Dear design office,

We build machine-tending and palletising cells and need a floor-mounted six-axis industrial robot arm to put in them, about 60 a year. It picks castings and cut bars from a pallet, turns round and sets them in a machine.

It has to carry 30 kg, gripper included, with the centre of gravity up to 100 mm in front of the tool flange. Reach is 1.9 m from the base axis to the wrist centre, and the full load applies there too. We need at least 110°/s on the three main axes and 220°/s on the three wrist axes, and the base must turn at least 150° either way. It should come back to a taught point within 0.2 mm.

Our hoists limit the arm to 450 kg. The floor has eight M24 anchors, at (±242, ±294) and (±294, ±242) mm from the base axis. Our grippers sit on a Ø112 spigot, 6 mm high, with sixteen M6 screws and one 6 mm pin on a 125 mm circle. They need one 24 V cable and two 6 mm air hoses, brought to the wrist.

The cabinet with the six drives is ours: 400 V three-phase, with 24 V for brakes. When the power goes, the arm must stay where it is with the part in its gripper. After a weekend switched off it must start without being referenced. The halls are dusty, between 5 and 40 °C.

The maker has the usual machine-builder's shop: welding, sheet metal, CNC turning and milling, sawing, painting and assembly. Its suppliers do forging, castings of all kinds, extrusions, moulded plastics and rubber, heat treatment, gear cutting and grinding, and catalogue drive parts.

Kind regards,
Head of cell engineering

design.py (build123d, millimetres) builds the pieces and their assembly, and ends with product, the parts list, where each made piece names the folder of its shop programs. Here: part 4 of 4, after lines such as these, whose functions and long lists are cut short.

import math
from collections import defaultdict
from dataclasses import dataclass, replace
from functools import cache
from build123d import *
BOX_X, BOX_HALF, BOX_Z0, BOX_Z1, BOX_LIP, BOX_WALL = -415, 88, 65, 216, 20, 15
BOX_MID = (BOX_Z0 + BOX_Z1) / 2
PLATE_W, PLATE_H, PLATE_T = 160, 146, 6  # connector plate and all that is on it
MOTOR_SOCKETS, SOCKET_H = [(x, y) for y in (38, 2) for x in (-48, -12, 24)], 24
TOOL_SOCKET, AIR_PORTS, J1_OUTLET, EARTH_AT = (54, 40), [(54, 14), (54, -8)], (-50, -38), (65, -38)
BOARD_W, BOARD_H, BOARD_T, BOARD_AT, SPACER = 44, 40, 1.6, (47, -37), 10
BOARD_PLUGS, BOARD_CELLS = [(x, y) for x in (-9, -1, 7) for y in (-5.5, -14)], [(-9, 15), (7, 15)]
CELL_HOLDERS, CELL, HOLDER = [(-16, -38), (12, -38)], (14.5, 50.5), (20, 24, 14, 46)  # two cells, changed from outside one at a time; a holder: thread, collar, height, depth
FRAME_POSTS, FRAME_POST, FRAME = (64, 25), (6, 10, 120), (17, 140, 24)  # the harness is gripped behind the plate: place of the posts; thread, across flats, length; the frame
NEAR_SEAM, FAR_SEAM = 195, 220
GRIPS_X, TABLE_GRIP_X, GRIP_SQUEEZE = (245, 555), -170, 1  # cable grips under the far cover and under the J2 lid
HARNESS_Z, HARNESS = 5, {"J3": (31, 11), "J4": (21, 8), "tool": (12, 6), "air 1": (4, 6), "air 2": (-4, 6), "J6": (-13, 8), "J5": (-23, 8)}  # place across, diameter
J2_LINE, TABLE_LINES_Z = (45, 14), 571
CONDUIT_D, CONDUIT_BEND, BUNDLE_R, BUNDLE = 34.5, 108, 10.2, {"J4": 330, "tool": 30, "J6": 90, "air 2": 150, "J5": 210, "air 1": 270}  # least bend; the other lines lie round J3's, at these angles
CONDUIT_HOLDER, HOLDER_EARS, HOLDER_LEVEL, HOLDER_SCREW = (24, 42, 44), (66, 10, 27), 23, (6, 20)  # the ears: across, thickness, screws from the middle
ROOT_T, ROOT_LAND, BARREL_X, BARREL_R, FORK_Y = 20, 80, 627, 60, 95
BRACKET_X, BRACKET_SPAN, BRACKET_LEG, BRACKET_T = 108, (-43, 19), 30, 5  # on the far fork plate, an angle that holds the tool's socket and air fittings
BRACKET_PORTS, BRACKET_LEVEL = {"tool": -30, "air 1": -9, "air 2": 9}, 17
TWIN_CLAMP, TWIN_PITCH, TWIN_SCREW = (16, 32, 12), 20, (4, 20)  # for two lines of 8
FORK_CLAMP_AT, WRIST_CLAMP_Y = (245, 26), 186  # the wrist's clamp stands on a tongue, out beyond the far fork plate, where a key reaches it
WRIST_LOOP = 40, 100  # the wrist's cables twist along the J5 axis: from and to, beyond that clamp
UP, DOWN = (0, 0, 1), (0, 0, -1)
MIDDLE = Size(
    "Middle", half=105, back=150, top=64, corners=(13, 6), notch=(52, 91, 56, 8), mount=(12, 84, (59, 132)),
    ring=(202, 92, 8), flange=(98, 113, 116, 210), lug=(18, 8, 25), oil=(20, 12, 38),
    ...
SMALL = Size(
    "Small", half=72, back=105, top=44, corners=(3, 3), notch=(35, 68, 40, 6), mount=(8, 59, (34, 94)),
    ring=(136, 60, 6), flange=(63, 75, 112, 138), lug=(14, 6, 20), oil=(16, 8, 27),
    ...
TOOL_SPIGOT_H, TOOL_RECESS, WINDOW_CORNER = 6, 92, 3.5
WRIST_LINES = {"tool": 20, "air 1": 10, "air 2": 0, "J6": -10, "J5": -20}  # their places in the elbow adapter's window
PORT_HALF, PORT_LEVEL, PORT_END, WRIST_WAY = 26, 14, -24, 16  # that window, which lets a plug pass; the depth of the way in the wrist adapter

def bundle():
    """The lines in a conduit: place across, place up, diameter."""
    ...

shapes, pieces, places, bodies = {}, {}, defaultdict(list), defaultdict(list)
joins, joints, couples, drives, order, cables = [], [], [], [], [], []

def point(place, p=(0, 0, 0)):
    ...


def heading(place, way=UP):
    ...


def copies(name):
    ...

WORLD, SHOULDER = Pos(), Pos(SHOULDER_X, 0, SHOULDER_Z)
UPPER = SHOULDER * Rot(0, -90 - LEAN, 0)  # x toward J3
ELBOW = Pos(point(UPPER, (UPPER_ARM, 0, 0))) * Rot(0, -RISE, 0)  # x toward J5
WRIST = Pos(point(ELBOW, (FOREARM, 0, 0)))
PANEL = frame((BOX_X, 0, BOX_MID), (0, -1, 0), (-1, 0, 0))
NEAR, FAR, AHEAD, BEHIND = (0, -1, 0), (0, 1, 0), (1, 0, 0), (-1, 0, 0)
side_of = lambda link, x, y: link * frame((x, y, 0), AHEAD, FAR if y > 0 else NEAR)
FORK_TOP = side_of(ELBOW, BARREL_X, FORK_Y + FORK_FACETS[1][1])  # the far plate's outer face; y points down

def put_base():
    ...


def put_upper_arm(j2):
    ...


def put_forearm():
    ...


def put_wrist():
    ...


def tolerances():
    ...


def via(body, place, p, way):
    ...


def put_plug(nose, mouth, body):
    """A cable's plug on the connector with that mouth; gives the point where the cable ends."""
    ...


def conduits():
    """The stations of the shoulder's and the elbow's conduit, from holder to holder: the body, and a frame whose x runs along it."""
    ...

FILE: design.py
def lay_cables(units):
    """The cables twist in the J1 and J4 hubs, and in loops on the axes of J2, J3 and J5; each loop is gripped on both sides of its joint. Where an opening is too tight for the plug, the cable goes in from the motor's end."""
    plug = lambda body, k: put_plug(17 if body == "wrist" else 23, units[k].mouth, body)
    beam_at, (at_shoulder, at_elbow), half = side_of(UPPER, 0, FAR_SEAM), conduits(), CONDUIT_HOLDER[0] / 2
    across = {"J2": J2_LINE[0]} | {line: y for line, (y, _) in HARNESS.items()}

    def to_turntable(socket, line):
        y, grip, level = across[line], BOX_X + FRAME_POST[2], BOX_MID + FRAME_POSTS[1]
        in_hub = 8 * (-1) ** list(across).index(line), 0.6 * y - 6
        return [
            via("base", PANEL, (*socket, -2), DOWN), *(via("base", WORLD, (x, y, level), AHEAD) for x in (grip, grip + FRAME[0])), via("base", WORLD, (-70, in_hub[1], 150), AHEAD),
            via("base", WORLD, (*in_hub, 220), UP), via("turntable", WORLD, (*in_hub, 510), UP), *(via("turntable", WORLD, (x, y, TABLE_LINES_Z), BEHIND) for x in (-65, -192))]

    def inside(stations, line):
        (first, start), *middle, (last, end) = stations
        return [via(body, place, (0, *bundle()[line][:2]), AHEAD) for body, place in ((first, start * Pos(-half, 0)), *middle, (last, end * Pos(half, 0)))]

    def to_elbow(socket, line):
        in_grips = [via("upper arm", beam_at, (x, across[line], HARNESS_Z), AHEAD) for x in (GRIPS_X[0] - 10, GRIPS_X[1] + 10)]
        return to_turntable(socket, line) + inside(at_shoulder, line) + in_grips + inside(at_elbow, line)

    def to_fork(socket, line):
        z, x, out, (dx, dz, _) = WRIST_LINES[line], MIDDLE.half + PORT_LEVEL, 108 + 8 * list(WRIST_LINES).index(line), bundle()[line]
        return to_elbow(socket, line) + [
            via("elbow", ELBOW, (108, 116 + dx, 207 + dz), AHEAD), via("elbow", ELBOW, (142 + dz, 116 + dx, 166), DOWN),
            via("elbow", ELBOW, (x, out, z + out - 82), DOWN), via("elbow", ELBOW, (x, 82, z), NEAR), via("elbow", ELBOW, (x, 28, z), NEAR),
            via("elbow", ELBOW, (x + 28, 0, z), AHEAD), via("forearm", ELBOW, (BARREL_X - 40, 0, 0.9 * z), AHEAD),
            via("forearm", ELBOW, (BARREL_X, 40, 0.9 * z), FAR), via("forearm", ELBOW, (BARREL_X, 128, 0.9 * z), FAR), via("forearm", FORK_TOP, (34, -z, BRACKET_LEVEL), AHEAD)]

    def to_bracket(socket, line):
        return to_fork(socket, line) + [via("forearm", FORK_TOP, (BRACKET_X - x, BRACKET_PORTS[line], BRACKET_LEVEL), AHEAD) for x in (20, 6)]

    def to_wrist(socket, line, way):
        (x, y), level, ends = FORK_CLAMP_AT, TWIN_CLAMP[2] / 2, (TWIN_CLAMP[0] / 2, -TWIN_CLAMP[0] / 2)
        y += way * TWIN_PITCH / 2
        on_axis, turning = (WRIST_CLAMP_Y + out + 5 * way for out in WRIST_LOOP)
        return to_fork(socket, line) + [
            via("forearm", FORK_TOP, (BRACKET_X - BRACKET_LEG, 31 + 5 * way, 12), AHEAD), via("forearm", FORK_TOP, (BRACKET_X + 30, 31 + 5 * way, level), AHEAD),
            via("forearm", FORK_TOP, (x - 12, y, level), AHEAD), via("forearm", FORK_TOP, (x + 12, y, level), AHEAD),
            *(via("wrist", WRIST, (0, out, -5 * way), FAR) for out in (on_axis, turning)),
            via("wrist", WRIST, (way_x / 2, turning + way_x / 2, 0), AHEAD), via("wrist", WRIST, (way_x, turning, way * TWIN_PITCH / 2), NEAR),
            *(via("wrist", WRIST, (way_x, WRIST_CLAMP_Y + end, way * TWIN_PITCH / 2), NEAR) for end in ends)]

    s1, s2, s3, s4, s5, s6 = (MOTOR_SOCKETS[k] for k in (2, 3, 0, 4, 1, 5))
    outlet, way_x = PANEL * Pos(*J1_OUTLET, PLATE_T + SOCKET_H), SMALL.half + WRIST_WAY - TWIN_CLAMP[2] / 2
    runs = [
        (13, [via("base", PANEL, (*s1, -2), DOWN), via("base", PANEL, (-13, 0, -62), (-1, -1, 0)), via("base", PANEL, (*J1_OUTLET, -2), UP)]),
        (13, [put_plug(23, outlet, "base")[:2] + [heading(outlet)], via("base", WORLD, (-534, 50, 146), UP), via("base", WORLD, (-470, 50, 240), (1, 0, 0.6)),
              via("base", WORLD, (-320, 0, 320), (0.5, -1, 0.5)), via("base", WORLD, (-262, -238, 466), (0, -1, 0.2)), plug("base", 0)]),
        (J2_LINE[1], to_turntable(s2, "J2") + [
            via("turntable", WORLD, (-264, 60, 640), UP), via("turntable", WORLD, (-264, 80, 800), UP), via("turntable", WORLD, (-242, 87, 1144), UP), via("turntable", WORLD, (-242, 42, 1189), NEAR), plug("turntable", 1)]),
        (11, to_elbow(s3, "J3") + [via("elbow", ELBOW, (125, 100, 255), (1, -0.3, 0.7)), via("elbow", ELBOW, (272, -47, 294), NEAR), via("elbow", ELBOW, (234, -85, 294), BEHIND), plug("elbow", 2)]),
        (8, to_elbow(s4, "J4") + [via("elbow", ELBOW, (130, 104, 232), (1, -0.3, 0.5)), plug("elbow", 3)]),
        (8, to_wrist(s5, "J5", 1) + [
            via("wrist", WRIST, (way_x - 5, 90, TWIN_PITCH / 2), NEAR), via("wrist", WRIST, (way_x - 5, 55, -25), DOWN), via("wrist", WRIST, (way_x - 5, 55, -74), DOWN),
            via("wrist", WRIST, (45, 55, -105), BEHIND), via("wrist", WRIST, (-55, 48, -105), BEHIND), plug("wrist", 4)]),
        (8, to_wrist(s6, "J6", -1) + [
            via("wrist", WRIST, (59, 153, -22), (-1, 0, -0.6)), via("wrist", WRIST, (37, 173, -44), (0, 1, -0.7)), via("wrist", WRIST, (58, 193, -62), (1, 0, -0.3)), plug("wrist", 5)]),
        (6, to_bracket(TOOL_SOCKET, "tool"))]
    cables.extend(dict(d=d, finish="black rubber", through=run) for d, run in runs)
    cables.extend(dict(d=6, finish="#30353c plastic", through=to_bracket(port, line)) for port, line in zip(AIR_PORTS, ("air 1", "air 2")))
    leads = [((x + 1, y), (x1, y1 - 8, -2)) for (x, y), (x1, y1) in zip(BOARD_PLUGS, sorted(MOTOR_SOCKETS))]
    leads += [((x + pin, y), (x1, y1 + off, PLATE_T - HOLDER[3])) for (x, y), (x1, y1) in zip(BOARD_CELLS, CELL_HOLDERS) for pin, off in ((0, -8), (2, 0))]
    for (x, y), (x1, y1, z1) in leads:
        x0, y0 = BOARD_AT[0] + x, BOARD_AT[1] - y
        crown = via("base", PANEL, ((x0 + x1) / 2, (y0 + y1) / 2, min(-48, z1 - 16)), (x1 - x0, y1 - y0, 0))
        cables.append(dict(d=2, finish="#b3261e plastic", through=[via("base", PANEL, (x0, y0, -SPACER - BOARD_T), DOWN), crown, via("base", PANEL, (x1, y1, z1), UP)]))
    cables.extend(dict(d=CONDUIT_D, finish="black plastic", through=[via(body, place, (0, 0, 0), AHEAD) for body, place in stations]) for stations in (at_shoulder, at_elbow))


if __name__ == "__main__":
    base_steps, j1, j2 = put_base()
    arm_steps, cover_steps, j3 = put_upper_arm(j2)
    forearm_steps, j4 = put_forearm()
    wrist_steps, j5, j6 = put_wrist()
    order += base_steps + arm_steps + forearm_steps + wrist_steps + cover_steps
    lay_cables([j1, j2, j3, j4, j5, j6])
    assembly = Compound(children=[
        *copies("Base"),  # Base
        *copies("Connector plate"),  # Connector plate
        *copies("Battery board"),  # Battery board
        *copies("J1 housing"),  # J1 housing
        *copies("Large bush"),  # Large bush
        *copies("Large blind plug"),  # Large blind plug
        *copies("Large seal plug"),  # Large seal plug
        *copies("J1 hub"),  # J1 hub
        *copies("Large ring"),  # Large ring
        *copies("J1 top ring"),  # J1 top ring
        *copies("Large belt case"),  # Large belt case
        *copies("Large idler sleeve"),  # Large idler sleeve
        *copies("Large belt lid"),  # Large belt lid
        *copies("J1 flange"),  # J1 flange
        *copies("Turntable"),  # Turntable
        *copies("Stop arm"),  # Stop arm
        *copies("Stop pin"),  # Stop pin
        *copies("J1 liner"),  # J1 liner
        *copies("Riser"),  # Riser
        *copies("J2 housing"),  # J2 housing
        *copies("Large hub"),  # Large hub
        *copies("J2 gear case"),  # J2 gear case
        *copies("J2 idler gear"),  # J2 idler gear
        *copies("J2 idler wheel"),  # J2 idler wheel
        *copies("J2 cam gear"),  # J2 cam gear
        *copies("J2 pinion"),  # J2 pinion
        *copies("J2 gear lid"),  # J2 gear lid
        *copies("Large flange"),  # Large flange
        *copies("Near gusset"),  # Near gusset
        *copies("Far gusset"),  # Far gusset
        *copies("J3 housing"),  # J3 housing
        *copies("Middle bush"),  # Middle bush
        *copies("Middle blind plug"),  # Middle blind plug
        *copies("Middle seal plug"),  # Middle seal plug
        *copies("Middle hub"),  # Middle hub
        *copies("Middle ring"),  # Middle ring
        *copies("J3 gear case"),  # J3 gear case
        *copies("J3 idler gear"),  # J3 idler gear
        *copies("J3 idler wheel"),  # J3 idler wheel
        *copies("J3 cam gear"),  # J3 cam gear
        *copies("J3 pinion"),  # J3 pinion
        *copies("J3 gear lid"),  # J3 gear lid
        *copies("Middle flange"),  # Middle flange
        *copies("Near beam"),  # Near beam
        *copies("Far beam"),  # Far beam
        *copies("Beam cover"),  # Beam cover
        *copies("Elbow adapter"),  # Elbow adapter
        *copies("Elbow bracket"),  # Elbow bracket
        *copies("J4 housing"),  # J4 housing
        *copies("J4 belt case"),  # J4 belt case
        *copies("Middle idler sleeve"),  # Middle idler sleeve
        *copies("J4 belt lid"),  # J4 belt lid
        *copies("Forearm"),  # Forearm
        *copies("J5 housing"),  # J5 housing
        *copies("Small bush"),  # Small bush
        *copies("Small blind plug"),  # Small blind plug
        *copies("Small seal plug"),  # Small seal plug
        *copies("J5 hub"),  # J5 hub
        *copies("Small ring"),  # Small ring
        *copies("Small belt case"),  # Small belt case
        *copies("Small idler sleeve"),  # Small idler sleeve
        *copies("Small belt lid"),  # Small belt lid
        *copies("J6 housing"),  # J6 housing
        *copies("Small hub"),  # Small hub
        *copies("Small flange"),  # Small flange
        *copies("Wrist adapter"),  # Wrist adapter
        *copies("Hub sleeve"),  # Hub sleeve
        *copies("Clamp ring"),  # Clamp ring
        *copies("Fork plate"),  # Fork plate
        *copies("Far fork plate"),  # Far fork plate
        *copies("Tool bracket"),  # Tool bracket
        *copies("Air fitting"),  # Air fitting
        *copies("Base cable frame"),  # Base cable frame
        *copies("Beam cable grip"),  # Beam cable grip
        *copies("Bearing 30202 cone"),  # Bearing 30202 cone
        *copies("Bearing 30202 cup"),  # Bearing 30202 cup
        *copies("Bearing 31305 cone"),  # Bearing 31305 cone
        *copies("Bearing 31305 cup"),  # Bearing 31305 cup
        *copies("Bearing 31307 cone"),  # Bearing 31307 cone
        *copies("Bearing 31307 cup"),  # Bearing 31307 cup
        *copies("Bearing 32916 cone"),  # Bearing 32916 cone
        *copies("Bearing 32916 cup"),  # Bearing 32916 cup
        *copies("Bearing 32919 cone"),  # Bearing 32919 cone
        *copies("Bearing 32919 cup"),  # Bearing 32919 cup
        *copies("Bearing 32926 cone"),  # Bearing 32926 cone
        *copies("Bearing 32926 cup"),  # Bearing 32926 cup
        *copies("Board spacer"),  # Board spacer
        *copies("Bolt M10x70"),  # Bolt M10x70
        *copies("Bolt M5x45"),  # Bolt M5x45
        *copies("Bolt M6x60"),  # Bolt M6x60
        *copies("Bright screw M10x25"),  # Bright screw M10x25
        *copies("Bright screw M10x35"),  # Bright screw M10x35
        *copies("Bright screw M3x6"),  # Bright screw M3x6
        *copies("Bright screw M4x16"),  # Bright screw M4x16
        *copies("Bright screw M6x20"),  # Bright screw M6x20
        *copies("Bright screw M6x8"),  # Bright screw M6x8
        *copies("Bright screw M8x20"),  # Bright screw M8x20
        *copies("Bright screw M8x25"),  # Bright screw M8x25
        *copies("Cable clamp"),  # Cable clamp
        *copies("Cell"),  # Cell
        *copies("Cell cap"),  # Cell cap
        *copies("Cell contact"),  # Cell contact
        *copies("Cell holder"),  # Cell holder
        *copies("Conduit holder"),  # Conduit holder
        *copies("Diamond pin 12x24"),  # Diamond pin 12x24
        *copies("Diamond pin 12x40"),  # Diamond pin 12x40
        *copies("Diamond pin 8x20"),  # Diamond pin 8x20
        *copies("Diamond pin 8x24"),  # Diamond pin 8x24
        *copies("Diamond pin 8x60"),  # Diamond pin 8x60
        *copies("Dowel 10x30"),  # Dowel 10x30
        *copies("Dowel 12x24"),  # Dowel 12x24
        *copies("Dowel 12x40"),  # Dowel 12x40
        *copies("Dowel 6x16"),  # Dowel 6x16
        *copies("Dowel 8x16"),  # Dowel 8x16
        *copies("Dowel 8x20"),  # Dowel 8x20
        *copies("Dowel 8x24"),  # Dowel 8x24
        *copies("Dowel 8x60"),  # Dowel 8x60
        *copies("Drain plug M16"),  # Drain plug M16
        *copies("Drain plug M20"),  # Drain plug M20
        *copies("Elbow cable grip"),  # Elbow cable grip
        *copies("End washer M4"),  # End washer M4
        *copies("End washer M5"),  # End washer M5
        *copies("End washer M6"),  # End washer M6
        *copies("End washer M8"),  # End washer M8
        *copies("Frame post"),  # Frame post
        *copies("Hardened pin 12x50"),  # Hardened pin 12x50
        *copies("Hardened pin 16x60"),  # Hardened pin 16x60
        *copies("J1 motor"),  # J1 motor
        *copies("J1 motor connector"),  # J1 motor connector
        *copies("J1 motor screw"),  # J1 motor screw
        *copies("J1 motor shaft"),  # J1 motor shaft
        *copies("J1 outlet"),  # J1 outlet
        *copies("J2 motor"),  # J2 motor
        *copies("J2 motor connector"),  # J2 motor connector
        *copies("J2 motor lifting eye"),  # J2 motor lifting eye
        *copies("J2 motor screw"),  # J2 motor screw
        *copies("J2 motor shaft"),  # J2 motor shaft
        *copies("J3 motor"),  # J3 motor
        *copies("J3 motor connector"),  # J3 motor connector
        *copies("J3 motor screw"),  # J3 motor screw
        *copies("J3 motor shaft"),  # J3 motor shaft
        *copies("J4 belt"),  # J4 belt
        *copies("J4 motor"),  # J4 motor
        *copies("J4 motor connector"),  # J4 motor connector
        *copies("J4 motor screw"),  # J4 motor screw
        *copies("J4 motor shaft"),  # J4 motor shaft
        *copies("Key 12x24"),  # Key 12x24
        *copies("Key 4x18"),  # Key 4x18
        *copies("Key 4x8"),  # Key 4x8
        *copies("Key 6x12"),  # Key 6x12
        *copies("Key 6x28"),  # Key 6x28
        *copies("Key 8x36"),  # Key 8x36
        *copies("Large belt"),  # Large belt
        *copies("Large cam"),  # Large cam
        *copies("Large cam pulley"),  # Large cam pulley
        *copies("Large fine cam"),  # Large fine cam
        *copies("Large fine turret"),  # Large fine turret
        *copies("Large idler"),  # Large idler
        *copies("Large motor pulley"),  # Large motor pulley
        *copies("Large turret"),  # Large turret
        *copies("Lip seal 130"),  # Lip seal 130
        *copies("Lip seal 15"),  # Lip seal 15
        *copies("Lip seal 25"),  # Lip seal 25
        *copies("Lip seal 35"),  # Lip seal 35
        *copies("Lip seal 80"),  # Lip seal 80
        *copies("Lip seal 95"),  # Lip seal 95
        *copies("Middle cam"),  # Middle cam
        *copies("Middle cam pulley"),  # Middle cam pulley
        *copies("Middle fine cam"),  # Middle fine cam
        *copies("Middle fine turret"),  # Middle fine turret
        *copies("Middle idler"),  # Middle idler
        *copies("Middle motor pulley"),  # Middle motor pulley
        *copies("Middle turret"),  # Middle turret
        *copies("Motor socket"),  # Motor socket
        *copies("Needle cup 12"),  # Needle cup 12
        *copies("Needle cup 16"),  # Needle cup 16
        *copies("O-ring 119.5"),  # O-ring 119.5
        *copies("O-ring 153"),  # O-ring 153
        *copies("O-ring 217"),  # O-ring 217
        *copies("O-ring 43.5"),  # O-ring 43.5
        *copies("O-ring 66"),  # O-ring 66
        *copies("O-ring 88"),  # O-ring 88
        *copies("Oil plug M16"),  # Oil plug M16
        *copies("Oil plug M20"),  # Oil plug M20
        *copies("Oil plug M24"),  # Oil plug M24
        *copies("Plug M17"),  # Plug M17
        *copies("Plug M23"),  # Plug M23
        *copies("Screw M10x35"),  # Screw M10x35
        *copies("Screw M10x65"),  # Screw M10x65
        *copies("Screw M12x130"),  # Screw M12x130
        *copies("Screw M12x30"),  # Screw M12x30
        *copies("Screw M12x40"),  # Screw M12x40
        *copies("Screw M16x160"),  # Screw M16x160
        *copies("Screw M16x40"),  # Screw M16x40
        *copies("Screw M16x45"),  # Screw M16x45
        *copies("Screw M3x10"),  # Screw M3x10
        *copies("Screw M4x10"),  # Screw M4x10
        *copies("Screw M4x12"),  # Screw M4x12
        *copies("Screw M4x16"),  # Screw M4x16
        *copies("Screw M4x20"),  # Screw M4x20
        *copies("Screw M5x12"),  # Screw M5x12
        *copies("Screw M5x16"),  # Screw M5x16
        *copies("Screw M5x20"),  # Screw M5x20
        *copies("Screw M6x12"),  # Screw M6x12
        *copies("Screw M6x16"),  # Screw M6x16
        *copies("Screw M6x20"),  # Screw M6x20
        *copies("Screw M6x25"),  # Screw M6x25
        *copies("Screw M6x30"),  # Screw M6x30
        *copies("Screw M6x35"),  # Screw M6x35
        *copies("Screw M8x16"),  # Screw M8x16
        *copies("Screw M8x20"),  # Screw M8x20
        *copies("Screw M8x30"),  # Screw M8x30
        *copies("Screw M8x35"),  # Screw M8x35
        *copies("Screw M8x90"),  # Screw M8x90
        *copies("Set screw M4x8"),  # Set screw M4x8
        *copies("Set screw M5x8"),  # Set screw M5x8
        *copies("Set screw M6x12"),  # Set screw M6x12
        *copies("Set screw M8x16"),  # Set screw M8x16
        *copies("Set screw M8x8"),  # Set screw M8x8
        *copies("Small belt"),  # Small belt
        *copies("Small cam"),  # Small cam
        *copies("Small cam pulley"),  # Small cam pulley
        *copies("Small idler"),  # Small idler
        *copies("Small motor pulley"),  # Small motor pulley
        *copies("Small turret"),  # Small turret
        *copies("Stop buffer"),  # Stop buffer
        *copies("Thrust washer 12"),  # Thrust washer 12
        *copies("Thrust washer 16"),  # Thrust washer 16
        *copies("Tool socket"),  # Tool socket
        *copies("Turntable cable grip"),  # Turntable cable grip
        *copies("Wrist motor"),  # Wrist motor
        *copies("Wrist motor connector"),  # Wrist motor connector
        *copies("Wrist motor screw"),  # Wrist motor screw
        *copies("Wrist motor shaft"),  # Wrist motor shaft
    ])

    product = {
        "name": "Six-axis industrial robot, 30 kg, 1.9 m",
        "yearly": 60,
        "pieces": pieces,
        "bodies": dict(bodies),
        "joins": joins,
        "joints": joints,
        "couples": couples,
        "drives": drives,
        "tolerances": tolerances(),
        "tools": [{"on": j6.flange, "at": point(j6.hub_at, (0, 0, SMALL.flange[1] + TOOL_SPIGOT_H)), "payload_kg": 30}],
        # Rails, all from the controller's cabinet through the connector plate; none is shown:
        #   400 V three-phase, one drive for each axis; peak 20 A (J1), 26 A (J2), 14 A (J3), 7 A (J4), 6 A (J5, J6), about half that for long (J2: 16 A), on cores of 2.5 (J2), 1.5 (J1), 0.75 (J3) and 0.5 mm2
        #   24 V, 4 A: the six brakes, each on its drive's brake output; 24 V, 2 A: the tool
        #   5 V, 0.2 A from each drive: its encoder and winding thermistor; about 3.2 V, 0.6 mA from the battery board: the encoders' turn counters
        # Cables 1 and 2, joined at a socket in the connector plate, go to J1, and 3 to 7 to J2 to J6: hybrid cables with power, earth, brake, encoder and battery cores.
        # Those that cross a joint bear a twist of 360 degrees a metre either way, and are clamped untwisted at the middle of its travel.
        # 8 is the tool's; 9 and 10 are air hoses; 11 to 16 join the battery board to the sockets, 17 to 20 to the cells' poles; 21 and 22 are the conduits.
        # The fuses are in the cabinet; a resistor and a diode guard each cell. Earth comes to the bright screw on the connector plate, and to each motor in its cable.
        # The tool's cable and the hoses end at a socket and two fittings on the far fork plate; the tool's own lines go on from there through the J6 hub.
        # The stop buttons and the gate switch act in the cabinet, on two channels: they cut all drives and the brake rail, so that the brakes fall in.
        "cables": cables,
        "order": order,
        "show": [
            {"move": {"J1": -70, "J2": 45, "J3": -5, "J5": -40}, "seconds": 1.2},
            {"move": {"J2": 65, "J3": 5, "J5": -30, "J6": 90}, "seconds": 0.8},
            {"move": {"J2": 25, "J3": 10, "J5": -70}, "seconds": 0.8},
            {"move": {"J1": 100, "J4": 90, "J5": 60, "J6": -180}, "seconds": 1.5},
            {"move": {"J2": 60, "J3": 0, "J4": 0, "J5": -30}, "seconds": 1},
            {"move": {"J1": 0, "J2": 0, "J3": 0, "J4": 0, "J5": 0, "J6": 0}, "seconds": 1.2}],
        "stands": False,
        "mounted": ["Base-1"],
        "spec": {
            "grams": 350000,
            "mates": [[j6.flange, "PCD 125"]],
            "loads": [{"on": j6.flange, "newtons": 300, "way": [0, 0, -1]}]},
    }
